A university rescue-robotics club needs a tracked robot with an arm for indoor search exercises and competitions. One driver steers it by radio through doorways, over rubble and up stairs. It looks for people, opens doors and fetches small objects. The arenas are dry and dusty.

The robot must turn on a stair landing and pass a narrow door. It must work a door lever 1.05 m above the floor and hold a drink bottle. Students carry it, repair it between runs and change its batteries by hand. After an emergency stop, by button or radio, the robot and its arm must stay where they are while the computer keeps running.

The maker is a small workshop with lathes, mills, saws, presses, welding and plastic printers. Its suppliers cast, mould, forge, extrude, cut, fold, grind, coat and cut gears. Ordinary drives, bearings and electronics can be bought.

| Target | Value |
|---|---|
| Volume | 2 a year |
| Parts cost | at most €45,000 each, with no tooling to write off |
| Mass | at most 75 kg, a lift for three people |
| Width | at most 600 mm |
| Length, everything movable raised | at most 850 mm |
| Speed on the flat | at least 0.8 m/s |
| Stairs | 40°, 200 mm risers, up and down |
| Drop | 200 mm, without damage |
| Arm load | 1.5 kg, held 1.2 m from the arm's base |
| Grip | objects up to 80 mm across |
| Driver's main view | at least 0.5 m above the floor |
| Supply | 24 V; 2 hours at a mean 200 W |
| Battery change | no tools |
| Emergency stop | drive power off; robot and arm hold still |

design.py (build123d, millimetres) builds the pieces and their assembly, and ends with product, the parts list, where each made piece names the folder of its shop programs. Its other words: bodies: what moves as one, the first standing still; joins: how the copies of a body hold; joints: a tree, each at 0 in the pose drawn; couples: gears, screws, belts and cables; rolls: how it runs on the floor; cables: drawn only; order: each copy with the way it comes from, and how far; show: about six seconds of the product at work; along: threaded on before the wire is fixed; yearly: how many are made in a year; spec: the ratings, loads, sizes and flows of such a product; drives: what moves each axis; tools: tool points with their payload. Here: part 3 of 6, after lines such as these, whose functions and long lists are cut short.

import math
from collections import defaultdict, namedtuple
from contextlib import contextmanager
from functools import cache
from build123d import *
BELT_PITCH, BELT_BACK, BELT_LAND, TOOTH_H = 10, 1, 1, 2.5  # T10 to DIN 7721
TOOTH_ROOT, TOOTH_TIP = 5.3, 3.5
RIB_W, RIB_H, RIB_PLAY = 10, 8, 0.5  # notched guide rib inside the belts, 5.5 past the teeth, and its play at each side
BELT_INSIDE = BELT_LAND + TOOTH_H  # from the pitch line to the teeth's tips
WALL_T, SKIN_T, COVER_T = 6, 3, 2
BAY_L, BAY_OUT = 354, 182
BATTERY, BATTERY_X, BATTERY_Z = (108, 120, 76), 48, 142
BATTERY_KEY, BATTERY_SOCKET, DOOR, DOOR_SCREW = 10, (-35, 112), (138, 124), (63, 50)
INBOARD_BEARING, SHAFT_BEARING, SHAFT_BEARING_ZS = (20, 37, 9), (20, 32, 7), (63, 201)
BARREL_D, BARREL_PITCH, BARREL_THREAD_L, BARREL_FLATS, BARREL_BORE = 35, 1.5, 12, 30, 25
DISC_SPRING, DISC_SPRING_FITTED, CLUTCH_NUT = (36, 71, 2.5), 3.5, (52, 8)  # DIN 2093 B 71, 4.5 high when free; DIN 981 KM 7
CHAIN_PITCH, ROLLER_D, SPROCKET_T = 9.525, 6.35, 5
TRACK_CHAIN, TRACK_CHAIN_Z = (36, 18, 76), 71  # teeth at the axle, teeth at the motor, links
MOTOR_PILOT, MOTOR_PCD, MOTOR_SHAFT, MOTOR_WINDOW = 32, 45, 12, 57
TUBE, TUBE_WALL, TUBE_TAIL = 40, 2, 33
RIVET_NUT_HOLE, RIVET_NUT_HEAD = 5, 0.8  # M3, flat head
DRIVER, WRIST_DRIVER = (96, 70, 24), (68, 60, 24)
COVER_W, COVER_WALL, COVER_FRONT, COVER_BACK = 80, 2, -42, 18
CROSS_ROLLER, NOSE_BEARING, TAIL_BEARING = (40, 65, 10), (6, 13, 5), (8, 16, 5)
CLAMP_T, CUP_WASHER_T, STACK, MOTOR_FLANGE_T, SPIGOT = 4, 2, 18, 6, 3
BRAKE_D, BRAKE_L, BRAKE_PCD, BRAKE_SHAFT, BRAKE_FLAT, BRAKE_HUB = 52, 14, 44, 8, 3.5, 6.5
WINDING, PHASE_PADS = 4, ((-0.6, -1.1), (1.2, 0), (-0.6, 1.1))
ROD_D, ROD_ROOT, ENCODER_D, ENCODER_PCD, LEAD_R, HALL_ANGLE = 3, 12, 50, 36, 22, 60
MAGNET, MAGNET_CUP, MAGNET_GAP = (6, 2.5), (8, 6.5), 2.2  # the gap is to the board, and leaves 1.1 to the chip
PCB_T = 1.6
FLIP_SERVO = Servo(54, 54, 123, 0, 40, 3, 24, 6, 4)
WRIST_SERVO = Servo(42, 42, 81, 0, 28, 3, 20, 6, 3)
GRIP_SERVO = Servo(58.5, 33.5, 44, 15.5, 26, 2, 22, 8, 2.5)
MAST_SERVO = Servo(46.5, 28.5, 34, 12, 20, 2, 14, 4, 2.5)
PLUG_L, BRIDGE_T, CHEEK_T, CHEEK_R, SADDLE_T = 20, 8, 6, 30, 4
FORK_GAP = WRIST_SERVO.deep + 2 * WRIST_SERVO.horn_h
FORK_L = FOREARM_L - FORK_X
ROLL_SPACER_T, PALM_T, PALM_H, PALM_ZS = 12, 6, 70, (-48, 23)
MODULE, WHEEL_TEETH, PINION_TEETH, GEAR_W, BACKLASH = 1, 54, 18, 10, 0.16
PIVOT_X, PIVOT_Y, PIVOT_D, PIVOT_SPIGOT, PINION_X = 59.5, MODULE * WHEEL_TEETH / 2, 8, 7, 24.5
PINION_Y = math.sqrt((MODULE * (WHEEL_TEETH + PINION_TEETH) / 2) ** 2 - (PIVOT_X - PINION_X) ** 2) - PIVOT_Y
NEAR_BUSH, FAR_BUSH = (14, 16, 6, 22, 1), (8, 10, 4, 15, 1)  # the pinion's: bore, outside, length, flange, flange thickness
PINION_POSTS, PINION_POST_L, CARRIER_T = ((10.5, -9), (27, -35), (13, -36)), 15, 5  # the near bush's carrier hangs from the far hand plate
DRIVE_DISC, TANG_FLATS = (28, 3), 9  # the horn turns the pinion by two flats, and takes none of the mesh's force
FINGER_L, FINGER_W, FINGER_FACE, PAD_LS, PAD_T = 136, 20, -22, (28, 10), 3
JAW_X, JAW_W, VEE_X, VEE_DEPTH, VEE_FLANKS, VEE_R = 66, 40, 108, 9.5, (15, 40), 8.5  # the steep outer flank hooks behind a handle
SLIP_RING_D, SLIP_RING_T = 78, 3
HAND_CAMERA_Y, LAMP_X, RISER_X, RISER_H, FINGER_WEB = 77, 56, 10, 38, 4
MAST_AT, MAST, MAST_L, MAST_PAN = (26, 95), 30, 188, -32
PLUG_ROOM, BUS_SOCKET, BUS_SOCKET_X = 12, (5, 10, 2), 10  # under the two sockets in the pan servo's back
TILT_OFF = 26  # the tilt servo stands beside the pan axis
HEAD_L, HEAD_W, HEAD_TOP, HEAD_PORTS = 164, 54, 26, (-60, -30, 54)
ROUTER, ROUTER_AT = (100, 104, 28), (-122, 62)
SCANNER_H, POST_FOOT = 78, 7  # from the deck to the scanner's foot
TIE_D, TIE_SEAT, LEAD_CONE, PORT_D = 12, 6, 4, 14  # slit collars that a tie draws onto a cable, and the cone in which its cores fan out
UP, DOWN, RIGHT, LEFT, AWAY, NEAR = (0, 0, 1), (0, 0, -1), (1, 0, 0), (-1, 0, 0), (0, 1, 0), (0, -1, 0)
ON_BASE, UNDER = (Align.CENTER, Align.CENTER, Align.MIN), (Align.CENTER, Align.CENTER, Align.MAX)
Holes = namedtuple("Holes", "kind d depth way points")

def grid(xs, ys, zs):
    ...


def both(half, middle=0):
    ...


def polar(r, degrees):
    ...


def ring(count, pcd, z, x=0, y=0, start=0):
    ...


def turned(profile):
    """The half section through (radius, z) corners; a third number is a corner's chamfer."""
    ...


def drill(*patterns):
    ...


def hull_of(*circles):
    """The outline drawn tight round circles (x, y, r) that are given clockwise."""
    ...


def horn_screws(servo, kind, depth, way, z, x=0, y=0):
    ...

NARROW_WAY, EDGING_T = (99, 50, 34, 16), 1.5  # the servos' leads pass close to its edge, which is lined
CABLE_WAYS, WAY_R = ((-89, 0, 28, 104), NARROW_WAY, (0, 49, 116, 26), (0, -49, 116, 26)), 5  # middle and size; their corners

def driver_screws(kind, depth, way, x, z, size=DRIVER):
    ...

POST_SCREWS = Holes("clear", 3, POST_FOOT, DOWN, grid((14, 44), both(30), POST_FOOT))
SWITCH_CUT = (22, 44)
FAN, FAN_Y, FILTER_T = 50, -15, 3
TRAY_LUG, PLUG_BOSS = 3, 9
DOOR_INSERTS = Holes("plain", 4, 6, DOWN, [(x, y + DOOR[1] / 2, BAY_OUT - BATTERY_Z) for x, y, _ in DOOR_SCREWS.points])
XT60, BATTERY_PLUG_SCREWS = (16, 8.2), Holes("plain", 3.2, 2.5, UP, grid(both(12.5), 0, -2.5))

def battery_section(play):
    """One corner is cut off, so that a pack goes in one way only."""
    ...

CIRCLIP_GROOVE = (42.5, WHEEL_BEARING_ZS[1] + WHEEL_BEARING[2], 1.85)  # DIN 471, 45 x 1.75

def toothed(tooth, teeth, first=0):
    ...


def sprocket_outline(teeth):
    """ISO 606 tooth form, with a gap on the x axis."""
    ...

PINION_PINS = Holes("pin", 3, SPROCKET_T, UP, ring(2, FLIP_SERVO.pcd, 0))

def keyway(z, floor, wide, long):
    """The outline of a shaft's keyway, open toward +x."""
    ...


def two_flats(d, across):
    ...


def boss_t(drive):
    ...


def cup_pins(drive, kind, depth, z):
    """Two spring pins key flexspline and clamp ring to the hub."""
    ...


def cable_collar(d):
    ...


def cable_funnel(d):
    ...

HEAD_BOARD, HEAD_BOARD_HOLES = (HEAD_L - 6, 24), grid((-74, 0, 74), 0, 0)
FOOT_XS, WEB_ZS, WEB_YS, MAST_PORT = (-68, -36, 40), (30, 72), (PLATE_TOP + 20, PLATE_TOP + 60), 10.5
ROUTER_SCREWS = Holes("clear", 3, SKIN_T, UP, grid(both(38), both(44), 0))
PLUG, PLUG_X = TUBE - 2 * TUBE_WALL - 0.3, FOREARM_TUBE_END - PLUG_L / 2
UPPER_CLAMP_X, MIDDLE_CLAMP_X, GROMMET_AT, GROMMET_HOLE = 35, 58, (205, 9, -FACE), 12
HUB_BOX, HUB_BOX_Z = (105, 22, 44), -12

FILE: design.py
# ---------------------------------------------------------------- wrist and gripper

PLUG_SERVO_SCREWS = Holes("clear", 3, PLUG_L, UP, grid(both(12), both(12), 0))
PLUG_HOLES = [PLUG_SERVO_SCREWS, *(Holes("tap", 4, PLUG / 2 - 7, (-x, -y, 0), [(x * PLUG / 2, y * PLUG / 2, PLUG_L / 2)]) for x, y, _ in (RIGHT, LEFT, AWAY, NEAR))]


def make_servo_plug():
    with BuildPart() as plug:
        with BuildSketch():
            RectangleRounded(PLUG, PLUG, 2)
            RectangleRounded(16, 16, 4, mode=Mode.SUBTRACT)
        extrude(amount=PLUG_L)
        drill(*PLUG_HOLES)
    return plug.part


BRIDGE_SCREWS = horn_screws(WRIST_SERVO, "sunk", BRIDGE_T, DOWN, BRIDGE_T)
BRIDGE_HOLES = [BRIDGE_SCREWS, *(Holes("blind", 4, 10, (-s, 0, 0), grid(s * FORK_GAP / 2, both(13), BRIDGE_T / 2)) for s in (-1, 1))]


def make_fork_bridge():
    with BuildPart() as bridge:
        with BuildSketch():
            Rectangle(FORK_GAP, WRIST_SERVO.wide)
            with Locations(*grid(both(27), 0, 0)):
                RectangleRounded(14, 16, 4, mode=Mode.SUBTRACT)
        extrude(amount=BRIDGE_T)
        drill(*BRIDGE_HOLES)
    return bridge.part


CHEEK_SCREWS = Holes("clear", 4, CHEEK_T, DOWN, grid(BRIDGE_T / 2 - FORK_L, both(13), CHEEK_T))
CHEEK_HORN_SCREWS = horn_screws(WRIST_SERVO, "clear", CHEEK_T, DOWN, CHEEK_T)


def cheek(*holes):
    corner = WRIST_SERVO.wide / 2 - 4
    with BuildPart() as plate:
        with BuildSketch():
            add(hull_of((2 - FORK_L, -corner, 4), (2 - FORK_L, corner, 4), (0, 0, CHEEK_R)))
            with Locations((-FORK_L / 2 - 4, 0)):
                SlotOverall(46, 22, mode=Mode.SUBTRACT)
        extrude(amount=CHEEK_T)
        drill(CHEEK_SCREWS, *holes)
    return plate.part


CHEEK_SEAT = Holes("plain", SHAFT_BEARING[1] + 0.04, CHEEK_T, DOWN, [(0, 0, CHEEK_T)])  # room for retaining compound


def make_horn_cheek():
    return cheek(CHEEK_HORN_SCREWS)


def make_bearing_cheek():
    return cheek(CHEEK_SEAT)


IDLER_HUB_PROFILE = [(7, 0, 0.3), (22, 0), (22, 2.5, 0.3), (11.5, 2.5), (11.5, WRIST_SERVO.horn_h), (SHAFT_BEARING[0] / 2 + 0.006, WRIST_SERVO.horn_h),
                     (SHAFT_BEARING[0] / 2 + 0.006, WRIST_SERVO.horn_h + SHAFT_BEARING[2] + 0.5, 0.5), (7, WRIST_SERVO.horn_h + SHAFT_BEARING[2] + 0.5, 0.3)]
IDLER_HUB_SCREWS = Holes("sunk", 3, 2.5, DOWN, grid(both(12), both(12), 2.5))


def make_idler_hub():
    with BuildPart() as hub:
        revolve(turned(IDLER_HUB_PROFILE), Axis.Z)
        drill(IDLER_HUB_SCREWS)
    return hub.part


SERVO_SIDE, SERVO_RIB = (14, 31), 6  # tapped holes in a wrist servo's flanks, across and along; the pitch of its ribs
SADDLE_PITCH_SCREWS = Holes("clear", 3, SADDLE_T, DOWN, grid(both(SERVO_SIDE[0]), both(SERVO_SIDE[1]), SADDLE_T))
SADDLE_ROLL_SCREWS = Holes("clear", 3, SADDLE_T, UP, grid(both(SERVO_SIDE[1]), both(SERVO_SIDE[0]), 0))


def make_wrist_saddle():
    with BuildPart() as saddle:
        with BuildSketch() as cross:
            Rectangle(WRIST_SERVO.deep - 5, WRIST_SERVO.wide)
            Rectangle(WRIST_SERVO.wide, WRIST_SERVO.deep - 5)
            fillet(cross.vertices(), 3)
            Circle(12, mode=Mode.SUBTRACT)
        extrude(amount=SADDLE_T)
        drill(SADDLE_PITCH_SCREWS, SADDLE_ROLL_SCREWS)
    return saddle.part


RISER_SCREWS = Holes("clear", 3, SKIN_T, DOWN, grid(both(SERVO_SIDE[1]), both(SERVO_SIDE[0]), SKIN_T))
FOREARM_CAMERA_SCREWS = Holes("clear", 3, SKIN_T, UP, grid(RISER_X, both(11), RISER_H - SKIN_T))


def make_camera_riser():
    with BuildPart() as riser:
        with BuildSketch():
            RectangleRounded(WRIST_SERVO.deep - 5, WRIST_SERVO.wide - 2, 4)
        extrude(amount=SKIN_T)
        with BuildSketch(Plane.XZ):
            Polygon((-26, SKIN_T), (26, SKIN_T), (RISER_X + 12, RISER_H), (RISER_X - 12, RISER_H), align=None)
        extrude(amount=WRIST_SERVO.wide / 2 - 1, both=True)
        with Locations((0, 0, SKIN_T)):
            Box(WRIST_SERVO.deep, WRIST_SERVO.wide - 8, RISER_H - 2 * SKIN_T, align=ON_BASE, mode=Mode.SUBTRACT)
        drill(RISER_SCREWS, FOREARM_CAMERA_SCREWS, Holes("plain", 7, SKIN_T, UP, grid(RISER_X, both(11), 0)))
    return riser.part


ROLL_SPACER_PROFILE = [(0, 0), (WRIST_SERVO.horn / 2, 0, 0.3), (WRIST_SERVO.horn / 2, ROLL_SPACER_T, 0.3), (0, ROLL_SPACER_T)]
ROLL_SPACER_HOLES = [horn_screws(WRIST_SERVO, "clear", ROLL_SPACER_T, DOWN, ROLL_SPACER_T)]


def make_roll_spacer():  # carries the slip ring's rotor
    with BuildPart() as spacer:
        revolve(turned(ROLL_SPACER_PROFILE), Axis.Z)
        drill(*ROLL_SPACER_HOLES)
    return spacer.part


# The palm has x to the left, y up and z forward.
PALM_SCREWS = horn_screws(WRIST_SERVO, "sunk", PALM_T, DOWN, PALM_T)
PALM_YS, HOLDER_XS = both(21), both(13)
PALM_PORT = Holes("plain", 6.1, PALM_T, UP, [(-15.5, 0, 0)])  # for the slip ring's leads
PALM_HOLES = [PALM_SCREWS, Holes("blind", 3, 8, LEFT, grid(-PALM_ZS[0], PALM_YS, PALM_T / 2)), Holes("blind", 3, 8, RIGHT, grid(-PALM_ZS[1], PALM_YS, PALM_T / 2)),
              Holes("blind", 3, 8, NEAR, grid(HOLDER_XS, PALM_H / 2, PALM_T / 2)), PALM_PORT]


def make_palm():
    with BuildPart() as palm:
        with BuildSketch():
            with Locations((-sum(PALM_ZS) / 2, 0)):
                Rectangle(PALM_ZS[1] - PALM_ZS[0], PALM_H)
        extrude(amount=PALM_T)
        drill(*PALM_HOLES)
    return palm.part


def servo_back_points(servo, z):
    return grid(both(servo.long / 2 - 3.5, -servo.off), both(servo.wide / 2 - 3.5), z)


HAND_PLATE_SCREWS = Holes("clear", 3, SKIN_T, DOWN, grid(PALM_T / 2, PALM_YS, SKIN_T))

PIVOT_SEATS = Holes("ream", PIVOT_SPIGOT, SKIN_T, DOWN, grid(PIVOT_X, both(PIVOT_Y), SKIN_T))
GRIP_SERVO_SCREWS = Holes("clear", 2.5, SKIN_T, UP, [(PINION_X + v, PINION_Y - u, 0) for u, v, _ in servo_back_points(GRIP_SERVO, 0)])
LAMP_SCREWS = Holes("clear", 3, SKIN_T, DOWN, grid(both(6, LAMP_X), 0, SKIN_T))
JAW_CAMERA_X, JAW_LEAD_X = 52, 20
JAW_CAMERA_SCREWS = Holes("clear", 3, SKIN_T, UP, grid(JAW_CAMERA_X, both(11), 0))
POST_TOP_SCREWS = Holes("clear", 3, SKIN_T, DOWN, [(x, y, SKIN_T) for x, y in PINION_POSTS])
HAND_PLATE_HOLES = [HAND_PLATE_SCREWS, PIVOT_SEATS, GRIP_SERVO_SCREWS, LAMP_SCREWS, JAW_CAMERA_SCREWS, POST_TOP_SCREWS, Holes("ream", FAR_BUSH[1], SKIN_T, UP, [(PINION_X, PINION_Y, 0)]),
                    Holes("plain", 4.1, SKIN_T, DOWN, grid((JAW_LEAD_X, LAMP_X), 0, SKIN_T))]


def make_hand_plate():
    with BuildPart() as plate:
        with BuildSketch():
            add(hull_of((2, -36, 4), (2, 44, 4), (30, 46, 12), (PIVOT_X, PIVOT_Y, 11), (PIVOT_X, -PIVOT_Y, 11), (30, -38, 8)))
        extrude(amount=SKIN_T)
        drill(*HAND_PLATE_HOLES)
    return plate.part


BUSH = (PIVOT_D, 10, 12, 15, 1)  # bore, outside, length, flange, flange thickness
PIN_SHOULDER = -FINGER_W / 2 - BUSH[4] - 0.2
PIN_ENDS, SPIGOT_R = (PALM_ZS[0] - SKIN_T + 0.4, PALM_ZS[1] + SKIN_T - 0.4), PIVOT_SPIGOT / 2 - 0.01  # its spigots hold the gears' distance
PIVOT_PIN_PROFILE = [(0, PIN_ENDS[0]), (SPIGOT_R, PIN_ENDS[0], 0.3), (SPIGOT_R, PALM_ZS[0]), (5.25, PALM_ZS[0], 0.2), (5.25, PIN_SHOULDER, 0.2), (PIVOT_D / 2 - 0.025, PIN_SHOULDER),
                     (PIVOT_D / 2 - 0.025, PALM_ZS[1]), (SPIGOT_R, PALM_ZS[1]), (SPIGOT_R, PIN_ENDS[1], 0.3), (0, PIN_ENDS[1])]
PIVOT_PIN_HOLES = [Holes("blind", 4, 9, UP, [(0, 0, PIN_ENDS[0])]), Holes("blind", 4, 9, DOWN, [(0, 0, PIN_ENDS[1])])]


def make_pivot_pin():
    with BuildPart() as pin:
        revolve(turned(PIVOT_PIN_PROFILE), Axis.Z)
        drill(*PIVOT_PIN_HOLES)
    return pin.part


WHEEL_BOLTS = 22
FINGER_HOLES = [Holes("ream", BUSH[1], FINGER_W, DOWN, [(0, 0, FINGER_W / 2)]), Holes("tap", 3, FINGER_W, DOWN, ring(3, WHEEL_BOLTS, FINGER_W / 2))]


FINGER_OUTLINE = ((0, 0, 16), (16, 13, 10), (FINGER_L - 6, -10, 6), (FINGER_L - 2, FINGER_FACE + 2, 2), (JAW_X, FINGER_FACE + 6, 6))
FINGER_POCKET = ((27, 7, 8), (JAW_X - 12, 3, 6), (JAW_X - 10, -12, 4), (27, -8, 4))
JAW_POCKET = ((JAW_X + 10, 0, 5), (VEE_X - 8, -5, 4.5), (JAW_X + 10, -12, 5))
VEE = Vector(VEE_X, FINGER_FACE + VEE_DEPTH)
VEE_ROUND = VEE_R * math.tan(math.radians(sum(VEE_FLANKS) / 2))  # along a flank, from the apex
# A long pad on the inner flank, and short ones on the outer flank and the tip
PAD_PLACES = [at * Rot(90, 0, 0) for at in (Pos(VEE) * Rot(0, 0, VEE_FLANKS[0]) * Pos(-VEE_ROUND - PAD_LS[0] / 2, 0),
                                            Pos(VEE) * Rot(0, 0, -VEE_FLANKS[1]) * Pos(VEE_ROUND + PAD_LS[1] / 2, 0), Pos(FINGER_L - 4 - PAD_LS[1] / 2, FINGER_FACE))]


def finger_outline():  # y points away from the other finger
    with BuildSketch() as outline:
        add(hull_of(*FINGER_OUTLINE))
        Polygon(VEE, VEE + polar(40, 180 + VEE_FLANKS[0]), VEE + polar(20, -VEE_FLANKS[1]), align=None, mode=Mode.SUBTRACT)
        fillet(outline.vertices().sort_by_distance(VEE)[0], VEE_R)
    return outline.sketch


def make_finger():
    with BuildPart() as finger:
        extrude(finger_outline(), JAW_W / 2, both=True)
        with Locations(*grid(JAW_X, 0, both((JAW_W + FINGER_W) / 4))):
            Box(FINGER_L, FINGER_L, (JAW_W - FINGER_W) / 2, align=(Align.MAX, Align.CENTER, Align.CENTER), mode=Mode.SUBTRACT)
        for side in (-1, 1):
            for pocket in (FINGER_POCKET, JAW_POCKET):
                extrude(Pos(0, 0, side * FINGER_WEB / 2) * hull_of(*pocket), JAW_W, dir=(0, 0, side), mode=Mode.SUBTRACT)
        drill(*FINGER_HOLES)
    return finger.part


def make_finger_pad(long):
    with BuildPart() as pad:
        with BuildSketch():
            RectangleRounded(long, JAW_W, 2)
        extrude(amount=PAD_T)
    return pad.part


def gear_outline(teeth, first):
    """Involute teeth of 20 degrees, one of them at the angle "first"."""
    pitch_r = MODULE * teeth / 2
    base, tip, root = pitch_r * math.cos(math.radians(20)), pitch_r + MODULE, pitch_r - 1.25 * MODULE

    def half(r):
        pressure = math.acos(base / max(r, base))
        return math.degrees((math.pi * MODULE / 2 - BACKLASH / 2) / (2 * pitch_r) + math.tan(math.radians(20)) - math.radians(20) - math.tan(pressure) + pressure)

    radii = (root, max(base, root + 0.4), pitch_r - 0.2, pitch_r + 0.4, tip)
    with BuildLine(mode=Mode.PRIVATE) as tooth:
        for side in (-1, 1):
            Spline(*(polar(r, side * half(r)) for r in radii))
        RadiusArc(polar(tip, -half(tip)), polar(tip, half(tip)), -tip)
        RadiusArc(polar(root, half(root)), polar(root, 360 / teeth - half(root)), -root)
    return toothed(tooth, teeth, first)


FIRST_TOOTH = 90 + 90 / WHEEL_TEETH  # a quarter pitch off, so that a wheel meshes with its twin
FINGER_WHEEL_SCREWS = Holes("clear", 3, GEAR_W, DOWN, ring(3, WHEEL_BOLTS, GEAR_W / 2))
FINGER_WHEEL_HOLES = [FINGER_WHEEL_SCREWS, Holes("ream", BUSH[1], GEAR_W, DOWN, [(0, 0, GEAR_W / 2)])]
GRIP_HORN_Z, CARRIER_Z = PALM_ZS[0] + GRIP_SERVO.deep + GRIP_SERVO.horn_h, PALM_ZS[1] - PINION_POST_L - CARRIER_T
PINION_TEETH_ZS = (CARRIER_Z + CARRIER_T + NEAR_BUSH[4] + 0.2, PALM_ZS[1] - FAR_BUSH[4] - 0.2)  # between the bushes' flanges
PINION_ENDS, TANG_L = (GRIP_HORN_Z + 0.3, PALM_ZS[1] + SKIN_T - 0.2), 4
DRIVE_DISC_SCREWS = horn_screws(GRIP_SERVO, "clear", DRIVE_DISC[1], DOWN, DRIVE_DISC[1])
CARRIER_SCREWS = Holes("clear", 3, CARRIER_T, UP, [(x, y, 0) for x, y in PINION_POSTS])
CARRIER_HOLES = [CARRIER_SCREWS, Holes("ream", NEAR_BUSH[1], CARRIER_T, UP, [(PINION_X, PINION_Y, 0)])]


def make_finger_wheel():
    with BuildPart() as wheel:
        extrude(Pos(0, 0, -GEAR_W / 2) * gear_outline(WHEEL_TEETH, FIRST_TOOTH), GEAR_W, dir=UP)
        drill(*FINGER_WHEEL_HOLES)
    return wheel.part


def pinion_profile(r):
    """The pinion's two journals, with a body of radius r between them."""
    (low, high), (start, end), near, far = PINION_ENDS, PINION_TEETH_ZS, NEAR_BUSH[0] / 2 - 0.02, FAR_BUSH[0] / 2 - 0.02
    return [(0, low), (near, low, 0.3), (near, start), (r, start), (r, end), (far, end), (far, high, 0.3), (0, high)]


def make_gripper_pinion():
    start, end = PINION_TEETH_ZS
    with BuildPart() as pinion:
        revolve(turned(pinion_profile(NEAR_BUSH[0] / 2)), Axis.Z)
        extrude(Pos(0, 0, start) * gear_outline(PINION_TEETH, 0), end - start, dir=UP)
        with Locations(*grid(0, both(TANG_FLATS / 2 + 2), PINION_ENDS[0])):
            Box(NEAR_BUSH[0], 4, TANG_L, align=ON_BASE, mode=Mode.SUBTRACT)
    return pinion.part


def make_drive_disc():
    with BuildPart() as disc:
        with BuildSketch():
            Circle(DRIVE_DISC[0] / 2)
            add(two_flats(NEAR_BUSH[0] + 0.6, TANG_FLATS + 0.2), mode=Mode.SUBTRACT)
        extrude(amount=DRIVE_DISC[1])
        drill(DRIVE_DISC_SCREWS)
    return disc.part


def make_pinion_carrier():
    first, *others = ((x, y, 4) for x, y in PINION_POSTS)
    with BuildPart() as carrier:
        extrude(hull_of(first, (PINION_X, PINION_Y, 13), *others), CARRIER_T)
        drill(*CARRIER_HOLES)
    return carrier.part


HOLDER_WALL, HOLDER_FOOT = (-5, -1), 6
HOLDER_SCREWS = Holes("clear", 3, HOLDER_FOOT, NEAR, grid(PALM_T / 2, PALM_H / 2 + HOLDER_FOOT, HOLDER_XS))
HAND_CAMERA_SCREWS = Holes("clear", 3, HOLDER_WALL[1] - HOLDER_WALL[0], RIGHT, grid(HOLDER_WALL[0], HAND_CAMERA_Y, both(10)))


def make_camera_holder():
    low = PALM_H / 2
    with BuildPart() as holder:
        with BuildSketch(Plane.XY):
            Polygon((HOLDER_WALL[0], low), (14, low), (14, low + 19), (HOLDER_WALL[1], low + 20), (HOLDER_WALL[1], HAND_CAMERA_Y + 12), (HOLDER_WALL[0], HAND_CAMERA_Y + 12), align=None)
        extrude(amount=20.5, both=True)
        with Locations((HOLDER_WALL[1], low + HOLDER_FOOT, 0)):
            Box(20, 20, 35, align=(Align.MIN, Align.MIN, Align.CENTER), mode=Mode.SUBTRACT)
        drill(HOLDER_SCREWS, HAND_CAMERA_SCREWS)
    return holder.part


# ---------------------------------------------------------------- mast and scanner post

MAST_HOLES = [Holes("thread", 4, 12, way, grid(both(MAST_PORT), both(MAST_PORT), z)) for way, z in ((UP, 0), (DOWN, MAST_L))]


def mast_section():
    with BuildSketch() as section:
        RectangleRounded(MAST, MAST, 2)
        with PolarLocations(MAST / 2, 4):  # T-slots
            Rectangle(6, 6, mode=Mode.SUBTRACT)
        with PolarLocations(MAST / 2 - 4.5, 4):
            Rectangle(5, 11, mode=Mode.SUBTRACT)
        Circle(5, mode=Mode.SUBTRACT)
        with GridLocations(2 * MAST_PORT, 2 * MAST_PORT, 2, 2):  # screw ports
            Circle(3.3 / 2, mode=Mode.SUBTRACT)
    return section.sketch


def make_mast_post():
    with BuildPart() as post:
        extrude(mast_section(), MAST_L)
        drill(*MAST_HOLES)
    return post.part


MAST_CAP_T = 4
MAST_CAP_SCREWS = Holes("sunk", 4, MAST_CAP_T, DOWN, grid(both(MAST_PORT), both(MAST_PORT), MAST_CAP_T))
PAN_SERVO_SCREWS = Holes("clear", 2.5, MAST_CAP_T, UP, [(x + MAST_SERVO.off, y, 0) for x, y, _ in servo_back_points(MAST_SERVO, 0)])


def make_mast_cap():
    with BuildPart() as cap:
        with BuildSketch():
            RectangleRounded(MAST_SERVO.long + 4, MAST + 6, 3)
        extrude(amount=MAST_CAP_T)
        drill(MAST_CAP_SCREWS, PAN_SERVO_SCREWS)
    return cap.part


# The pan plate and the head have x forward and y to the left.
PAN_SCREWS = horn_screws(MAST_SERVO, "clear", SKIN_T, DOWN, SKIN_T)
TILT_FOOT = grid(both(8, TILT_OFF), both(10), 0)
TILT_SERVO_SCREWS = Holes("sunk", 3, SKIN_T, UP, TILT_FOOT)


def make_pan_plate():
    with BuildPart() as plate:
        with BuildSketch():
            with Locations((14, 0)):
                RectangleRounded(58, 38, 4)
        extrude(amount=SKIN_T)
        drill(PAN_SCREWS, TILT_SERVO_SCREWS)
    return plate.part


HEAD_GAP = MAST_SERVO.deep + 2 * MAST_SERVO.horn_h
HEAD_CHEEK, HEAD_ROOF, HEAD_BOARD_X, DEPTH_CAMERA_AT, THERMAL_CAMERA_AT = 6, 4, -14, (15, 32), (15, -43)
HEAD_HORN_SCREWS = Holes("clear", 2.5, HEAD_CHEEK, NEAR, [(x, HEAD_GAP / 2 + HEAD_CHEEK, z) for x, z, _ in horn_screws(MAST_SERVO, "clear", 0, UP, 0).points])
HEAD_CAMERA_SCREWS = Holes("clear", 3, HEAD_ROOF, UP, [*grid(DEPTH_CAMERA_AT[0], both(30, DEPTH_CAMERA_AT[1]), HEAD_TOP - HEAD_ROOF),
                                                       *grid(THERMAL_CAMERA_AT[0], both(6, THERMAL_CAMERA_AT[1]), HEAD_TOP - HEAD_ROOF)])
HEAD_COLLAR = Plane((HEAD_BOARD_X, -HEAD_L / 2, 5), z_dir=NEAR).location
HEAD_FUNNEL = Location((HEAD_BOARD_X, HEAD_PORTS[1], HEAD_TOP - HEAD_ROOF), (180, 0, 0))
HEAD_BOARD_POINTS = [(HEAD_BOARD_X, x, HEAD_TOP + 2) for x, _, _ in HEAD_BOARD_HOLES]
HEAD_COMPUTER_POSTS = 10  # they leave room for the head board's plug and for the bend of its wires
HEAD_COMPUTER_AT = Location((0, HEAD_PORTS[2], HEAD_TOP - HEAD_ROOF - HEAD_COMPUTER_POSTS), (180, 0, 0))  # hangs under the roof
HEAD_COMPUTER_SCREWS = Holes("plain", 3.2, PCB_T, DOWN, grid(both(17), both(17), PCB_T))
HEAD_COMPUTER_POINTS = [(HEAD_COMPUTER_AT * Pos(x, y)).position for x, y, _ in HEAD_COMPUTER_SCREWS.points]


def make_sensor_head():  # the tilt axis is y
    with BuildPart() as head:
        with Locations((0, 0, HEAD_TOP)):
            Box(HEAD_W, HEAD_L, 24, align=UNDER)
        chamfer(head.edges().filter_by(Axis.Z), 2)
        with Locations((0, 0, HEAD_TOP - HEAD_ROOF)):
            Box(HEAD_W - 2 * COVER_WALL, HEAD_L + 2, 24, align=UNDER, mode=Mode.SUBTRACT)
            Box(HEAD_W, HEAD_GAP, 24, align=UNDER, mode=Mode.SUBTRACT)
        with BuildSketch(Plane.XZ.offset(-HEAD_GAP / 2)):  # cheek on the servo's horn
            add(hull_of((0, 0, 12), (4 - HEAD_W / 2, HEAD_TOP - 5, 3), (HEAD_W / 2 - 4, HEAD_TOP - 5, 3)))
        extrude(amount=-HEAD_CHEEK)
        with Locations(*HEAD_BOARD_POINTS):
            Cylinder(4, 6, align=UNDER)
        with Locations(*HEAD_COMPUTER_POINTS):
            Cylinder(3.5, HEAD_COMPUTER_POSTS, align=ON_BASE)
        with BuildSketch(Plane.XZ.offset(HEAD_L / 2)):  # lug for the mast cable
            add(hull_of((HEAD_BOARD_X, 5, TIE_D / 2 + 1), (HEAD_BOARD_X - 7, HEAD_TOP - 4, 2), (HEAD_BOARD_X + 7, HEAD_TOP - 4, 2)))
            with Locations((HEAD_BOARD_X, 5)):
                Circle(3, mode=Mode.SUBTRACT)
        extrude(amount=-3)
        with Locations(HEAD_COLLAR):
            add(cable_collar(6))
        drill(HEAD_HORN_SCREWS, HEAD_CAMERA_SCREWS, Holes("plain", 2.3, 6, DOWN, HEAD_BOARD_POINTS), Holes("plain", 2.3, 6, UP, HEAD_COMPUTER_POINTS),
              *(Holes("plain", d, HEAD_ROOF, DOWN, grid(HEAD_BOARD_X, y, HEAD_TOP)) for y, d in zip(HEAD_PORTS, (PORT_D + 2, PORT_D, PORT_D + 2))))
        with Locations(HEAD_FUNNEL):  # for the tilt servo's lead
            add(cable_funnel(2.5))
    return head.part


SCANNER_SCREWS = Holes("clear", 3, 4, UP, grid(-20, both(20), SCANNER_H - 4))
IMU_X, IMU_POINTS = 55, grid(both(18, 55), 0, SCANNER_H)


def make_scanner_post():
    with BuildPart() as post:
        with Locations((29, 0, 0)):
            Box(44, 70, POST_FOOT, align=ON_BASE)
        with Locations((25, 0, SCANNER_H)):
            Box(106, 52, 4, align=UNDER)
        fillet(post.edges().filter_by(Axis.Z), 4)
        with BuildSketch(Plane.XZ):
            Polygon((8, POST_FOOT), (50, POST_FOOT), (50, SCANNER_H - 4), (-12, SCANNER_H - 4), align=None)
        extrude(amount=15, both=True)
        with Locations(*grid(both(26.5, 29), 0, POST_FOOT)):  # leaves two cheeks and a cross wall
            Box(50, 24, SCANNER_H - POST_FOOT - 4, align=ON_BASE, mode=Mode.SUBTRACT)
        drill(POST_SCREWS, SCANNER_SCREWS, Holes("plain", 2.3, 4, DOWN, IMU_POINTS))
    return post.part


# ---------------------------------------------------------------- bought parts

SCREW_HEADS = {  # head diameter, head height, key
    "Cap": {2.5: (4.5, 2.5, 2), 3: (5.5, 3, 2.5), 4: (7, 4, 3), 5: (8.5, 5, 4), 6: (10, 6, 5)},
    "Button": {2.5: (4.7, 1.3, 1.5), 3: (5.7, 1.65, 2), 4: (7.6, 2.2, 2.5), 5: (9.5, 2.75, 3), 6: (10.5, 3.3, 4), 8: (14, 4.4, 5)},
    "Sunk": {3: (6.72, 1.86, 2), 4: (8.96, 2.48, 2.5)},
    "Tapping": {2.9: (5.5, 2.4, 2)}}


def make_screw(form, d, long):
    head, high, key = SCREW_HEADS[form][d]
    r, tip = d / 2, 0.8 * d if form == "Tapping" else 0.12 * d
    crown = {"Cap": [(r, 0), (head / 2, 0), (head / 2, high, 0.08 * d)], "Sunk": [(r, -high), (head / 2, 0)],
             "Button": [(r, 0), (head / 2, 0), (head / 2, 0.15 * high), (0.4 * head, 0.65 * high), (0.26 * head, high)],
             "Tapping": [(r, 0), (head / 2, 0), (head / 2, 0.55 * high), (0.33 * head, high)]}[form]
    top = crown[-1][1]
    with BuildPart() as screw:
        revolve(turned([(0, -long), (0.1 * d if form == "Tapping" else r - tip, -long), (r, tip - long), *crown, (0, top)]), Axis.Z)
        with BuildSketch(Plane.XY.offset(top)):
            RegularPolygon(key / 2, 6, major_radius=False)
        extrude(amount=-0.55 * high, mode=Mode.SUBTRACT)
    return screw.part


def make_tension_screw():
    with BuildPart() as screw:
        revolve(turned([(0, -25), (2, -25, 0.4), (2, 0), (0, 0)]), Axis.Z)
        with BuildSketch():
            RegularPolygon(3.5, 6, major_radius=False)
        extrude(amount=2.8)
    return screw.part


def make_thumb_screw():
    with BuildPart() as screw:
        revolve(turned([(0, -6), (1.5, -6, 0.3), (1.5, 0), (6, 0, 0.3), (6, 2.5, 0.3), (0, 2.5)]), Axis.Z)
        with PolarLocations(6, 34):  # knurl
            Box(0.6, 0.6, 2.5, rotation=(0, 0, 45), align=ON_BASE, mode=Mode.SUBTRACT)
    return screw.part


def make_insert():
    with BuildPart() as insert:
        Cylinder(DOOR_INSERTS.d / 2, 4, align=UNDER)
        Hole(1.5)
    return insert.part


def make_sleeve(bore, outside, long):
    with BuildPart() as sleeve:
        Cylinder(outside / 2, long, align=ON_BASE)
        Hole(bore / 2)
    return sleeve.part


def make_inner_ring(bore, outside, wide):
    return make_sleeve(bore, bore + 0.32 * (outside - bore), wide)


def make_outer_ring(bore, outside, wide):
    inside = (bore + 0.32 * (outside - bore)) / 2 + 0.2
    with BuildPart() as race:
        revolve(turned([(inside, 0), (outside / 2, 0, 0.3), (outside / 2, wide, 0.3), (inside, wide)]), Axis.Z)
    return race.part


def make_cross_roller_ring(outer):
    (bore, outside, wide), track, half = CROSS_ROLLER, 26, 2.7
    edge, rim = (track + 0.25, outside / 2) if outer else (track - 0.25, bore / 2)
    with BuildPart() as race:
        revolve(turned([(rim, 0, 0.5), (edge, 0), (edge, wide / 2 - half), (edge + half, wide / 2), (edge, wide / 2 + half), (edge, wide), (rim, wide, 0.5)]), Axis.Z)
    return race.part


def make_key(wide, long):
    with BuildPart() as key:
        with BuildSketch():
            SlotOverall(long, wide)
        extrude(amount=wide)
        chamfer(key.faces().sort_by(Axis.Z)[0].edges() + key.faces().sort_by(Axis.Z)[-1].edges(), 0.3 if wide > 5 else 0.2)
    return key.part


def make_circlip():
    inner = CIRCLIP_GROOVE[0] / 2
    with BuildPart() as clip:
        with BuildSketch():
            with Locations((0, 0.9)):
                Circle(inner + 3.7)
            Circle(inner, mode=Mode.SUBTRACT)
            Rectangle(6, 2 * inner, align=(Align.CENTER, Align.MAX), mode=Mode.SUBTRACT)
        extrude(amount=1.75)
    return clip.part


def make_disc_spring():  # as fitted, with its inner edge on z = 0
    (bore, outside, thick), high = DISC_SPRING, DISC_SPRING_FITTED
    with BuildPart() as disc:
        revolve(turned([(bore / 2, 0), (bore / 2 + 0.6, 0), (outside / 2, high - thick), (outside / 2, high), (outside / 2 - 1.2, high), (bore / 2, thick)]), Axis.Z)
    return disc.part


def make_clutch_nut():
    outside, high = CLUTCH_NUT
    with BuildPart() as nut:
        revolve(turned([(BARREL_D / 2, 0), (outside / 2, 0, 0.5), (outside / 2, high - 2.3), (outside / 2 - 4, high), (BARREL_D / 2, high)]), Axis.Z)
        with PolarLocations(outside / 2, 4):  # for a hook spanner
            Box(4, 5, high, align=ON_BASE, mode=Mode.SUBTRACT)
    return nut.part


def make_lip_seal(bore, outside, wide):  # its open side lies on z = 0
    r, rim, u = bore / 2, outside / 2, wide / 7
    with BuildPart() as seal:
        revolve(turned([(r, 2 * u), (r + u, u / 2), (r + 2 * u, u / 2), (r + 2 * u, 5 * u), (rim - 1.3 * u, 5 * u), (rim - 1.3 * u, 0), (rim + 0.04, 0), (rim + 0.04, wide),
                        (r + 0.8 * u, wide)]), Axis.Z)
    return seal.part


def make_spring_pin(d, long):  # as fitted
    with BuildPart() as pin:
        revolve(turned([(0.3 * d, 0), (d / 2, 0, 0.1 * d), (d / 2, -long, 0.1 * d), (0.3 * d, -long)]), Axis.Z)
        Box(0.12 * d, d, long, align=(Align.CENTER, Align.MAX, Align.MAX), mode=Mode.SUBTRACT)
    return pin.part


RIVET_NUT_THREAD = Holes("thread", 3, 3.7, DOWN, [(0, 0, -4.5)])


def make_rivet_nut():  # as set, with its neck folded behind the wall
    r = RIVET_NUT_HOLE / 2
    with BuildPart() as nut:
        revolve(turned([(1.85, RIVET_NUT_HEAD), (4, RIVET_NUT_HEAD), (4, 0), (r, 0), (r, -TUBE_WALL), (3.35, -TUBE_WALL), (3.35, -3.2, 0.3), (2.45, -3.2), (2.45, -8.2, 0.4),
                        (1.5, -8.2), (1.5, -4.5), (1.85, -4.5)]), Axis.Z)
    return nut.part


def make_edging():
    long, high = NARROW_WAY[2:]
    with BuildPart() as edging:
        for z, thick, out in ((-EDGING_T, EDGING_T, EDGING_T), (0, WALL_T, 0), (WALL_T, EDGING_T, EDGING_T)):
            with BuildSketch(Plane.XY.offset(z)):
                RectangleRounded(long + 2 * out, high + 2 * out, WAY_R + out)
                RectangleRounded(long - 2 * EDGING_T, high - 2 * EDGING_T, WAY_R - EDGING_T, mode=Mode.SUBTRACT)
            extrude(amount=thick)
    return edging.part


def make_grommet():
    r = GROMMET_HOLE / 2
    with BuildPart() as grommet:
        revolve(turned([(4, 2, 0.4), (8, 2, 0.8), (8, 0), (r, 0), (r, -TUBE_WALL), (8, -TUBE_WALL), (8, -TUBE_WALL - 2, 0.8), (4, -TUBE_WALL - 2, 0.4)]), Axis.Z)
    return grommet.part


def make_cable_tie():  # drawn tight, with its tail cut off
    with BuildPart() as tie:
        Cylinder(TIE_D / 2 + 1, 2.5)
        with Locations((TIE_D / 2 + 1.8, 0, 0)):
            Box(3.6, 5, 4.7)
        Hole(TIE_D / 2)
    return tie.part


def make_belt(loop, teeth, wide):
    flank = [(-TOOTH_ROOT / 2, -BELT_LAND), (-TOOTH_TIP / 2, -BELT_INSIDE), (TOOTH_TIP / 2, -BELT_INSIDE), (TOOTH_ROOT / 2, -BELT_LAND)]
    inside = [loop.at(k * loop.length / teeth + u / BELT_PITCH, out).position for k in range(teeth) for u, out in flank]
    with BuildPart() as belt:
        extrude(Face(loop.outline(BELT_BACK).wire(), [Wire.make_polygon(inside)]), wide / 2, both=True)
        extrude(Face(loop.outline(0).wire(), [loop.outline(-BELT_LAND - RIB_H).wire()]), RIB_W / 2, both=True)
    return belt.part


def make_chain(loop, links, phase=0):
    """The first wheel has a tooth gap "phase" degrees past its -x side."""
    teeth = round(math.pi / math.asin(CHAIN_PITCH / 2 / loop.wheels[0][2]))
    pins = [loop.at(k - phase * teeth / 360).position for k in range(links)]
    places = [Location((p + q) / 2, (0, 0, math.degrees(math.atan2(q.Y - p.Y, q.X - p.X)))) for p, q in zip(pins, pins[1:] + pins[:1])]
    pair = []
    for inside, outside, d in ((5.72, 8.53, ROLLER_D), (8.63, 10.73, 3.28)):  # inner link with rollers, outer link with pins
        with BuildPart() as link:
            with BuildSketch():
                SlotCenterToCenter(CHAIN_PITCH, 8.26)
            extrude(amount=outside / 2, both=True)
            Box(3 * CHAIN_PITCH, CHAIN_PITCH, inside, mode=Mode.SUBTRACT)
            with Locations(*grid(both(CHAIN_PITCH / 2), 0, 0)):
                Cylinder(d / 2, inside if d == ROLLER_D else 13.5)
                if d == ROLLER_D:
                    Hole(1.7)
        pair.append(link.part.solid())
    return Part(Compound([pair[k % 2].moved(place) for k, place in enumerate(places)]).wrapped)


MOTOR_SPROCKET_THREADS = [Holes("thread", 4, 9, NEAR, [(0, 15, 12)])]


def make_motor_sprocket():
    with BuildPart() as sprocket:
        extrude(Pos(0, 0, -SPROCKET_T / 2) * sprocket_outline(TRACK_CHAIN[1]), SPROCKET_T, dir=UP)
        Cylinder(15, 18, align=ON_BASE)
        Hole(MOTOR_SHAFT / 2)
        Box(MOTOR_SHAFT / 2 + 1.8, 4, 40, align=(Align.MIN, Align.CENTER, Align.CENTER), mode=Mode.SUBTRACT)
        drill(MOTOR_SPROCKET_THREADS[0]._replace(depth=10))
    return sprocket.part


def make_set_screw(d, long):
    with BuildPart() as screw:
        revolve(turned([(0, -long), (d / 2, -long, 0.12 * d), (d / 2, 0), (0, 0)]), Axis.Z)
        with BuildSketch():
            RegularPolygon(d / 4, 6, major_radius=False)
        extrude(amount=-d / 2, mode=Mode.SUBTRACT)
    return screw.part


TRACK_MOTOR_L = 215
TRACK_MOTOR_THREADS = [Holes("thread", 5, 10, DOWN, ring(4, MOTOR_PCD, 0, start=45))]


def make_track_motor():  # pilot, gearhead, motor, brake and encoder
    with BuildPart() as case:
        revolve(turned([(0, -20), (6.2, -20), (6.2, 4), (MOTOR_PILOT / 2 - 0.01, 4, 0.5), (MOTOR_PILOT / 2 - 0.01, 0), (26, 0, 0.5), (26, -65, 0.5), (25, -65),
                        (25, -173, 1), (22, -173), (22, -TRACK_MOTOR_L, 1), (0, -TRACK_MOTOR_L)]), Axis.Z)
        drill(*TRACK_MOTOR_THREADS)
    return case.part


def make_track_motor_shaft():
    with BuildPart() as shaft:
        revolve(turned([(0, -19.8), (MOTOR_SHAFT / 2, -19.8), (MOTOR_SHAFT / 2, 40, 0.5), (0, 40)]), Axis.Z)
        extrude(keyway(23, 3.5, 4, 18), 4)
    return shaft.part


def servo_threads(servo):
    if servo is FLIP_SERVO:
        return [Holes("thread", 4, 10, DOWN, grid(both(22), both(22), 0))]
    if servo is WRIST_SERVO:
        return [Holes("thread", 3, 7, DOWN, grid(both(16), both(16), 0)), Holes("thread", 3, 7, UP, grid(both(12), both(12), -servo.deep)),
                *(Holes("thread", 3, 5, (0, -s, 0), grid(both(SERVO_SIDE[0]), s * servo.wide / 2, both(SERVO_SIDE[1], -servo.deep / 2))) for s in (-1, 1))]
    foot = Holes("thread", 3, 6, RIGHT, grid(-servo.off - servo.long / 2, both(8), both(10, -servo.deep / 2)))
    return [Holes("thread", 2.5, 6, UP, servo_back_points(servo, -servo.deep))] + [foot] * (servo is MAST_SERVO)


def horn_threads(servo):
    return [horn_screws(servo, "thread", 8, DOWN, servo.horn_h)]


def make_servo(servo):
    with BuildPart() as case:
        with Locations((-servo.off, 0, 0)):
            Box(servo.long, servo.wide, servo.deep, align=UNDER)
        chamfer(case.edges().filter_by(Axis.Z), 2)
        with BuildSketch(*(Plane.XY.offset(-f * servo.deep) for f in (0.3, 0.72))):  # seams between gear case, motor and cover
            with Locations((-servo.off, 0)):
                Rectangle(servo.long, servo.wide)
                RectangleRounded(servo.long - 1, servo.wide - 1, 3.5, mode=Mode.SUBTRACT)
        extrude(amount=0.6, mode=Mode.SUBTRACT)
        if servo is WRIST_SERVO:  # cooling ribs round the motor
            with BuildSketch(*(Plane.XY.offset(k * SERVO_RIB - servo.deep / 2) for k in range(-2, 3))):
                Rectangle(servo.long, servo.wide)
                RectangleRounded(servo.long - 3, servo.wide - 3, 3.5, mode=Mode.SUBTRACT)
            extrude(amount=SERVO_RIB / 4, both=True, mode=Mode.SUBTRACT)
        if servo is MAST_SERVO:  # two bus sockets in the back
            with Locations(*grid(both(BUS_SOCKET_X, -servo.off), 0, -servo.deep)):
                Box(*BUS_SOCKET, align=ON_BASE, mode=Mode.SUBTRACT)
        Cylinder(servo.horn / 2 + 0.2, 8.2, align=UNDER, mode=Mode.SUBTRACT)
        drill(*servo_threads(servo))
    return case.part


def make_horn(servo):
    with BuildPart() as horn:
        revolve(turned([(0, -8), (servo.horn / 2, -8), (servo.horn / 2, servo.horn_h, 0.3), (0, servo.horn_h)]), Axis.Z)
        drill(*horn_threads(servo))
        if servo is FLIP_SERVO:
            drill(Holes("plain", PINION_PINS.d, 6, DOWN, ring(2, servo.pcd, servo.horn_h)))
    return horn.part


def make_circular_spline(drive):
    with BuildPart() as spline:
        revolve(turned([(0.501 * drive.cup_d, 0), (drive.spline_d / 2, 0, 0.6), (drive.spline_d / 2, drive.spline_w, 0.6), (0.501 * drive.cup_d, drive.spline_w)]), Axis.Z)
        drill(Holes("clear", drive.m, drive.spline_w, UP, ring(12, drive.spline_pcd, 0)))
    return spline.part


def make_flexspline(drive):
    r, t, b, low = 0.4965 * drive.cup_d, 0.012 * drive.cup_d, drive.boss / 2, -drive.cup_l
    with BuildPart() as cup:
        revolve(turned([(drive.pilot / 2, low), (b, low), (b, low + t / 2), (r - 4 * t, low + t / 2), (r - t / 2, low + 4 * t), (r - t / 2, -t), (r, 0), (r, drive.spline_w),
                        (r - 1.5 * t, drive.spline_w), (r - 1.5 * t, low + 4.5 * t), (r - 4.5 * t, low + 1.5 * t), (b, low + 1.5 * t), (b, low + boss_t(drive)),
                        (drive.pilot / 2, low + boss_t(drive))]), Axis.Z)
        drill(Holes("clear", drive.cup_m, boss_t(drive), UP, ring(8, drive.boss_pcd, low)), cup_pins(drive, "pin", boss_t(drive), low + boss_t(drive)))
    return cup.part


def generator_threads(drive):
    return [Holes("thread", 3, (drive.hub_d - drive.shaft) / 2, NEAR, [(0, drive.hub_d / 2, drive.spline_w + drive.hub_h / 2)])]


def make_wave_generator(drive):
    r, balls, wide = 0.475 * drive.cup_d, 0.41 * drive.cup_d, drive.spline_w - 0.3
    with BuildPart() as plug:
        revolve(turned([(drive.shaft / 2, 0), (r, 0), (r, wide), (balls + 1.5, wide), (balls + 1.5, wide / 2), (balls - 1.5, wide / 2), (balls - 1.5, wide), (drive.hub_d / 2, wide),
                        (drive.hub_d / 2, drive.spline_w + drive.hub_h), (drive.shaft / 2, drive.spline_w + drive.hub_h)]), Axis.Z)
        Box(drive.shaft / 2 + 0.45 * drive.key, drive.key, 50, align=(Align.MIN, Align.CENTER, Align.CENTER), mode=Mode.SUBTRACT)
        drill(*(holes._replace(depth=holes.depth + 1) for holes in generator_threads(drive)))
    return plug.part


def make_stator(drive):
    with BuildPart() as stack:
        add(make_sleeve(drive.gap, drive.stator, STACK))
        with PolarLocations(drive.gap / 2, 18):  # slot mouths
            Box(2.4, 1.2, STACK, align=ON_BASE, mode=Mode.SUBTRACT)
    return stack.part


def make_windings(drive):
    inner, outer = drive.gap / 2 + 1.3, drive.stator / 2 - 1.8
    with BuildPart() as coils:
        for z, end in ((0, -WINDING), (STACK, STACK + WINDING)):
            revolve(turned([(inner, z), (outer, z), (outer, end, 1), (inner, end, 1)]), Axis.Z)
    return coils.part


def make_rotor(drive):  # the magnets stand 2 out at each end of the stack
    outer = drive.gap / 2 - 0.6
    with BuildPart() as rotor:
        with Locations((0, 0, STACK / 2)):
            Cylinder(outer, STACK + 4)
            Cylinder(drive.rotor / 2, STACK + 4, mode=Mode.SUBTRACT)
            with PolarLocations(outer, 20):  # between the magnets
                Box(1.1 * (outer - drive.rotor / 2), 0.5, STACK + 4, mode=Mode.SUBTRACT)
    return rotor.part


BRAKE_SCREWS = Holes("clear", 3, BRAKE_L - 3.2, DOWN, ring(3, BRAKE_PCD, BRAKE_L - 3.2, start=30))
BRAKE_THREADS = Holes("thread", 3, 5, DOWN, ring(3, ENCODER_PCD, BRAKE_L))


def make_brake_body():  # flange, armature, springs and coil in one
    with BuildPart() as body:
        revolve(turned([(7, 0), (BRAKE_D / 2, 0, 0.5), (BRAKE_D / 2, BRAKE_L - 1, 0.5), (8, BRAKE_L - 1), (8, 4.5), (17.3, 4.5), (17.3, 1.5), (7, 1.5)]), Axis.Z)
        with Locations(*BRAKE_THREADS.points):  # bosses for an encoder
            Cylinder(3.5, 1, align=UNDER)
        with BuildSketch():
            with PolarLocations(BRAKE_D / 2, 3, HALL_ANGLE):  # ways for the leads
                SlotOverall(14, 6)
        extrude(amount=BRAKE_L, mode=Mode.SUBTRACT)
        drill(BRAKE_SCREWS, BRAKE_THREADS, Holes("plain", 6, 3.2, UP, BRAKE_SCREWS.points))
    return body.part


def make_brake_disc():
    with BuildPart() as disc:
        revolve(turned([(0, 0.3), (6.5, 0.3), (6.5, 1.7), (17, 1.7), (17, 4.3), (6.5, 4.3), (6.5, BRAKE_HUB), (0, BRAKE_HUB)]), Axis.Z)
        with BuildSketch():
            Circle(BRAKE_SHAFT / 2)
            with Locations((BRAKE_FLAT, 0)):
                Rectangle(1, BRAKE_SHAFT, align=(Align.MIN, Align.CENTER), mode=Mode.SUBTRACT)
        extrude(amount=BRAKE_HUB, mode=Mode.SUBTRACT)
    return disc.part


def make_magnet():
    with BuildPart() as magnet:
        Cylinder(MAGNET[0] / 2, MAGNET[1], align=ON_BASE)
    return magnet.part


SLIP_RING_SCREWS = Holes("sunk", 3, SLIP_RING_T, DOWN, grid(both(16), both(16), SLIP_RING_T))


def make_slip_ring_stator():  # the half with the brushes
    with BuildPart() as stator:
        add(make_sleeve(WRIST_SERVO.horn + 2, SLIP_RING_D, SLIP_RING_T))
        with Locations((0, 0, SLIP_RING_T)), PolarLocations(28.5, 4):
            Box(18, 10, 2.6, align=ON_BASE)
        drill(SLIP_RING_SCREWS)
    return stator.part


def make_slip_ring_rotor():  # the half with the rings
    bore, face = WRIST_SERVO.horn / 2 + 0.05, SLIP_RING_T + 2.8
    with BuildPart() as rotor:
        revolve(turned([(bore, SLIP_RING_T + 0.5), (18, SLIP_RING_T + 0.5), (18, face), (SLIP_RING_D / 2, face), (SLIP_RING_D / 2, face + SLIP_RING_T), (18, face + SLIP_RING_T),
                        (18, ROLL_SPACER_T), (bore, ROLL_SPACER_T)]), Axis.Z)
    return rotor.part

def make_flanged_bush(bore, outside, long, flange, thick):
    with BuildPart() as bush:
        revolve(turned([(bore / 2, 0), (flange / 2, 0), (flange / 2, thick), (outside / 2 + 0.02, thick), (outside / 2 + 0.02, long, 0.3), (bore / 2, long)]), Axis.Z)
    return bush.part


SEAM = 0.6


def seam(size, z, edge):
    """The groove where a case's lid meets its base."""
    with BuildPart() as groove:
        with BuildSketch(Plane.XY.offset(z)):
            Rectangle(*size[:2])
            RectangleRounded(size[0] - 1, size[1] - 1, edge - 0.5, mode=Mode.SUBTRACT)
        extrude(amount=SEAM)
    return groove.part


def box_unit(size, holes, edge=2):
    """A cased unit, standing on z = 0."""
    with BuildPart() as case:
        Box(*size, align=ON_BASE)
        fillet(case.edges().filter_by(Axis.Z), edge)
        chamfer(case.edges().group_by(Axis.Z)[-1], edge / 3)
        drill(*holes)
    return case.part


DRIVER_RECESS = 2.3


def driver_case_screws(size):
    return driver_screws("clear", size[2] - DRIVER_RECESS, DOWN, 0, size[2] - DRIVER_RECESS, size)


def make_driver(size):
    with BuildPart() as driver:
        add(box_unit(size, [driver_case_screws(size), Holes("plain", 6.5, DRIVER_RECESS, UP, driver_case_screws(size).points)]))
        add(seam(size, size[2] - 4, 2), mode=Mode.SUBTRACT)
        with Locations((0, 0, size[2])):  # rating plate
            Box(size[0] - 36, size[1] - 20, 0.6, mode=Mode.SUBTRACT)
        if size is WRIST_DRIVER:  # two service sockets
            with Locations(*grid(0, both(13), size[2])):
                Box(20, 12, 5, align=UNDER, mode=Mode.SUBTRACT)
    return driver.part


def make_terminal_plug(poles):  # at 7.62
    with BuildPart() as plug:
        Box(9, 7.62 * poles + 1, 15, align=(Align.MAX, Align.CENTER, Align.MIN))
        with Locations(*grid(-4.5, [7.62 * (k - (poles - 1) / 2) for k in range(poles)], 15)):
            Cylinder(2, 6, mode=Mode.SUBTRACT)
    return plug.part


TRAY_UNIT_THREADS = [Holes("thread", 3, 7, UP, grid(both(40), both(40), 0))]
CAMERA_THREADS = [Holes("thread", 3, 6, DOWN, [(u, u, 22) for u in both(12)]), Holes("thread", 3, 6, AWAY, grid(both(11), -16, 12))]
HAND_CAMERA_THREADS = [Holes("thread", 3, 6, UP, grid(both(10), 0, 0))]
DEPTH_CAMERA_THREADS = [Holes("thread", 3, 6, UP, grid(0, both(30), 0))]
THERMAL_CAMERA_THREADS = [Holes("thread", 3, 6, UP, grid(0, both(6), 0))]
LAMP_THREADS = [Holes("thread", 3, 6, UP, grid(both(6), 0, 0))]
ROUTER_THREADS = [Holes("thread", 3, 7, UP, ROUTER_SCREWS.points)]
SCANNER_THREADS = [Holes("thread", 3, 6, UP, grid(-20, both(20), 0))]
AERIAL_YS, AERIAL_Z = (-4, -42), 10


def make_computer():
    with BuildPart() as computer:
        add(box_unit((117, 112, 36), TRAY_UNIT_THREADS, 6))
        with Locations(*grid([8 * k for k in range(-5, 6)], 0, 36)):  # cooling ribs
            Box(3, 90, 6, mode=Mode.SUBTRACT)
    return computer.part


def make_drive_camera():  # looks along z
    with BuildPart() as camera:
        add(box_unit((32, 32, 22), CAMERA_THREADS, 3))
        revolve(turned([(0, 22), (9, 22), (9, 34, 1), (6, 34), (0, 35.5)]), Axis.Z)
    return camera.part


def make_hand_camera():  # looks along z
    with BuildPart() as camera:
        add(box_unit((42, 42, 23), HAND_CAMERA_THREADS, 7))
        with Locations(*grid(both(9), 0, 23)):
            Cylinder(5, 2, mode=Mode.SUBTRACT)
    return camera.part


def make_depth_camera():  # looks along x
    with BuildPart() as camera:
        add(box_unit((24, 100, 30), DEPTH_CAMERA_THREADS, 3))
        with Locations(*(Location((12, y, 15), (0, 90, 0)) for y in (-32, -12, 18, 34))):
            Cylinder(5, 2, mode=Mode.SUBTRACT)
        with BuildSketch(Plane.YZ.offset(-12)):  # sunk panel in the back
            with Locations((0, 15)):
                RectangleRounded(88, 20, 2)
        extrude(amount=SEAM, mode=Mode.SUBTRACT)
    return camera.part


def lens_unit(size, holes, lens, long):  # looks along x
    with BuildPart() as unit:
        add(box_unit(size, holes))
        with Locations(Location((size[0] / 2, 0, size[2] / 2), (0, 90, 0))):
            Cylinder(lens / 2, long, align=ON_BASE)
    return unit.part


def make_thermal_camera():
    with BuildPart() as camera:
        add(lens_unit((24, 28, 28), THERMAL_CAMERA_THREADS, 18, 12))
        revolve(turned([(0, 28), (7, 28), (7, 46, 3), (0, 46)]), Axis.Z)  # plug
    return camera.part


def make_lamp():
    return lens_unit((24, 20, 18), LAMP_THREADS, 16, 6)


def make_scanner_base():
    return box_unit((52, 52, 32), SCANNER_THREADS, 3)


def make_scanner_window():
    with BuildPart() as window:
        revolve(turned([(0, 0), (24, 0), (24, 6), (21, 8), (16.5, 42, 3), (0, 42)]), Axis.Z)
    return window.part


def make_inertial_unit():
    with BuildPart() as unit:
        with BuildSketch():
            RectangleRounded(46, 26, 2)
        extrude(amount=PCB_T)
        Box(16, 16, 5, align=ON_BASE)
        drill(Holes("plain", 3.2, PCB_T, UP, grid(both(18), 0, 0)))
    return unit.part


def make_head_computer():
    with BuildPart() as computer:
        with BuildSketch():
            RectangleRounded(40, 40, 2)
        extrude(amount=PCB_T)
        Box(24, 24, 9, align=ON_BASE)  # heat sink
        drill(HEAD_COMPUTER_SCREWS)
    return computer.part


def make_router():
    with BuildPart() as router:
        add(box_unit((*ROUTER[:2], ROUTER[2] - 8), ROUTER_THREADS, 4))
        add(seam(ROUTER, ROUTER[2] - 12, 4), mode=Mode.SUBTRACT)
        with Locations(*grid(-38, [20 * k for k in range(-2, 3)], ROUTER[2] - 8)):  # network sockets
            Box(14, 15, 12, mode=Mode.SUBTRACT)
    return router.part


ROUTER_LID = (44, 84, 8)


def make_router_lid():
    long, wide, high = ROUTER_LID
    with BuildPart() as lid:
        add(box_unit(ROUTER_LID, [Holes("plain", 4, 5, NEAR, grid(both(10), wide / 2, high / 2 - 1))], 6))  # two jacks in its left end
        with BuildSketch(Plane.XY.offset(high)):  # rim of the oval panel in its top
            SlotOverall(wide - 20, long - 10, rotation=90)
            SlotOverall(wide - 20 - 2 * SEAM, long - 10 - 2 * SEAM, rotation=90, mode=Mode.SUBTRACT)
        extrude(amount=-SEAM, mode=Mode.SUBTRACT)
    return lid.part


def make_aerial():  # stands on a knuckle at x = 0 and leans back
    with BuildPart() as aerial:
        with Locations(Location((0, 0, 0), (0, -90, 0))):
            Cylinder(4.5, 22, align=ON_BASE)
        with Locations(Location((-18, 0, 0), (0, -10, 0))):
            Cone(4.4, 2.8, 105, align=ON_BASE)
    return aerial.part


HUB_BOX_SCREWS = Holes("plain", 3.2, 4, DOWN, grid(both(44), 0, 4))


def make_network_switch():
    long, high, wide = HUB_BOX
    with BuildPart() as switch:
        add(box_unit((long, wide, high), [HUB_BOX_SCREWS, Holes("plain", 7, high - 4, UP, HUB_BOX_SCREWS.points)], 3))
        add(seam((long, wide), high / 3, 3), mode=Mode.SUBTRACT)
    return switch.part


SOCKET_THREAD = {"male": True, "d": 12, "pitch": 1, "from": [0, 0, -10], "to": [0, 0, 0]}


def make_socket_nut():
    with BuildPart() as nut:
        with BuildSketch():
            RegularPolygon(7, 6, major_radius=False)
            Circle(SOCKET_THREAD["d"] / 2, mode=Mode.SUBTRACT)
        extrude(amount=2)
    return nut.part


def make_sensor_socket():
    with BuildPart() as socket:
        revolve(turned([(0, -10), (6, -10, 0.5), (6, 0), (10, 0), (10, 5), (7.5, 5), (7.5, 20, 1), (0, 20)]), Axis.Z)
    return socket.part


def make_stop_aerial():
    with BuildPart() as aerial:
        revolve(turned([(0, -10), (6, -10, 0.5), (6, 0), (10, 0), (10, 6), (8, 36, 3), (0, 36)]), Axis.Z)
    return aerial.part


def make_battery():
    with BuildPart() as pack:
        extrude(battery_section(0), BATTERY[2] / 2, both=True)
        fillet(pack.edges().filter_by(Axis.Z), 4)
        with Locations((*BATTERY_SOCKET, -BATTERY[2] / 2)):
            Box(XT60[0] + 0.2, XT60[1] + 0.2, 8, align=ON_BASE, mode=Mode.SUBTRACT)
        with Locations((0, 22, BATTERY[2] / 2)):  # pull strap, lying flat
            Box(90, 20, 1.7, align=ON_BASE)
            Box(66, 20, 0.9, align=ON_BASE, mode=Mode.SUBTRACT)
    return pack.part


def make_battery_plug():
    with BuildPart() as plug:
        Box(34, 12, BATTERY_PLUG_SCREWS.depth, align=UNDER)
        with Locations((0, 0, -6)):
            Box(*XT60, PLUG_BOSS + 13.5, align=ON_BASE)
        drill(BATTERY_PLUG_SCREWS)
    return plug.part


def make_battery_pad():  # drawn as squeezed
    with BuildPart() as pad:
        Box(80, 40, BAY_OUT - BATTERY_Z - BATTERY[2] / 2, align=UNDER)
    return pad.part


CONTACTOR_SCREWS = Holes("clear", 3, 2, DOWN, grid(both(26), 0, 2))


def make_contactor():
    with BuildPart() as contactor:
        Box(62, 16, 2, align=ON_BASE)
        Cylinder(19, 44, align=ON_BASE)
        with Locations(*grid(0, both(10), 44)):  # main studs
            Cylinder(3, 10, align=ON_BASE)
        drill(CONTACTOR_SCREWS)
    return contactor.part


def make_standoff(long, stud=0):
    with BuildPart() as standoff:
        Cylinder(0.59 * 5.5, long, align=ON_BASE)
        chamfer(standoff.edges().filter_by(GeomType.CIRCLE), 0.08 * 5.5)
        with BuildSketch():
            RegularPolygon(5.5 / 2, 6, major_radius=False, rotation=30)
        extrude(amount=long, mode=Mode.INTERSECT)
        with Locations((0, 0, long)):
            Hole(1.5, 4.5 if stud else long)
        if stud:
            Cylinder(1.5, stud, align=UNDER)
    return standoff.part


def make_fan():
    with BuildPart() as fan:
        with BuildSketch():
            RectangleRounded(FAN, FAN, 4)
            Circle(FAN / 2 - 1.5, mode=Mode.SUBTRACT)
            Circle(12)
            with PolarLocations(17.5, 7):  # blades and struts
                Rectangle(13, 2)
        extrude(amount=15)
        drill(Holes("plain", 2.4, 15, UP, grid(both(20), both(20), 0)))
    return fan.part


def make_fan_filter():  # a frame with foam in it
    with BuildPart() as frame:
        with BuildSketch():
            RectangleRounded(FAN, FAN, 4)
        extrude(amount=FILTER_T)
        Cylinder(FAN / 2 - 1.5, 1, mode=Mode.SUBTRACT)
        drill(Holes("plain", 3.4, FILTER_T, UP, grid(both(20), both(20), 0)))
    return frame.part


def make_stop_body():  # collar above the deck, contact blocks below
    with BuildPart() as body:
        revolve(turned([(0, -14), (11, -14), (11, 0), (16, 0), (16, 12, 2), (0, 12)]), Axis.Z)
        with Locations((0, 0, -14)):
            Box(15, 15, 28, align=UNDER)
    return body.part


def make_stop_head():
    with BuildPart() as head:
        revolve(turned([(0, 12), (10, 12), (10, 24), (17, 26), (17, 36, 3), (0, 39)]), Axis.Z)
    return head.part


def make_stop_nut():
    return make_sleeve(22, 29, 6)


def make_main_switch():
    with BuildPart() as switch:
        add(box_unit((28, 64, 22), [], 3))
        Box(SWITCH_CUT[0], SWITCH_CUT[1], 30, align=UNDER)
        with Locations(*grid(0, both(SWITCH_CUT[1] / 2), -SKIN_T - 0.05)):  # barbs
            Box(10, 1.2, 4, align=UNDER)
        with Locations(Location((0, 0, 21), (6, 0, 0))):  # rocker
            Box(20, 50, 9)
    return switch.part
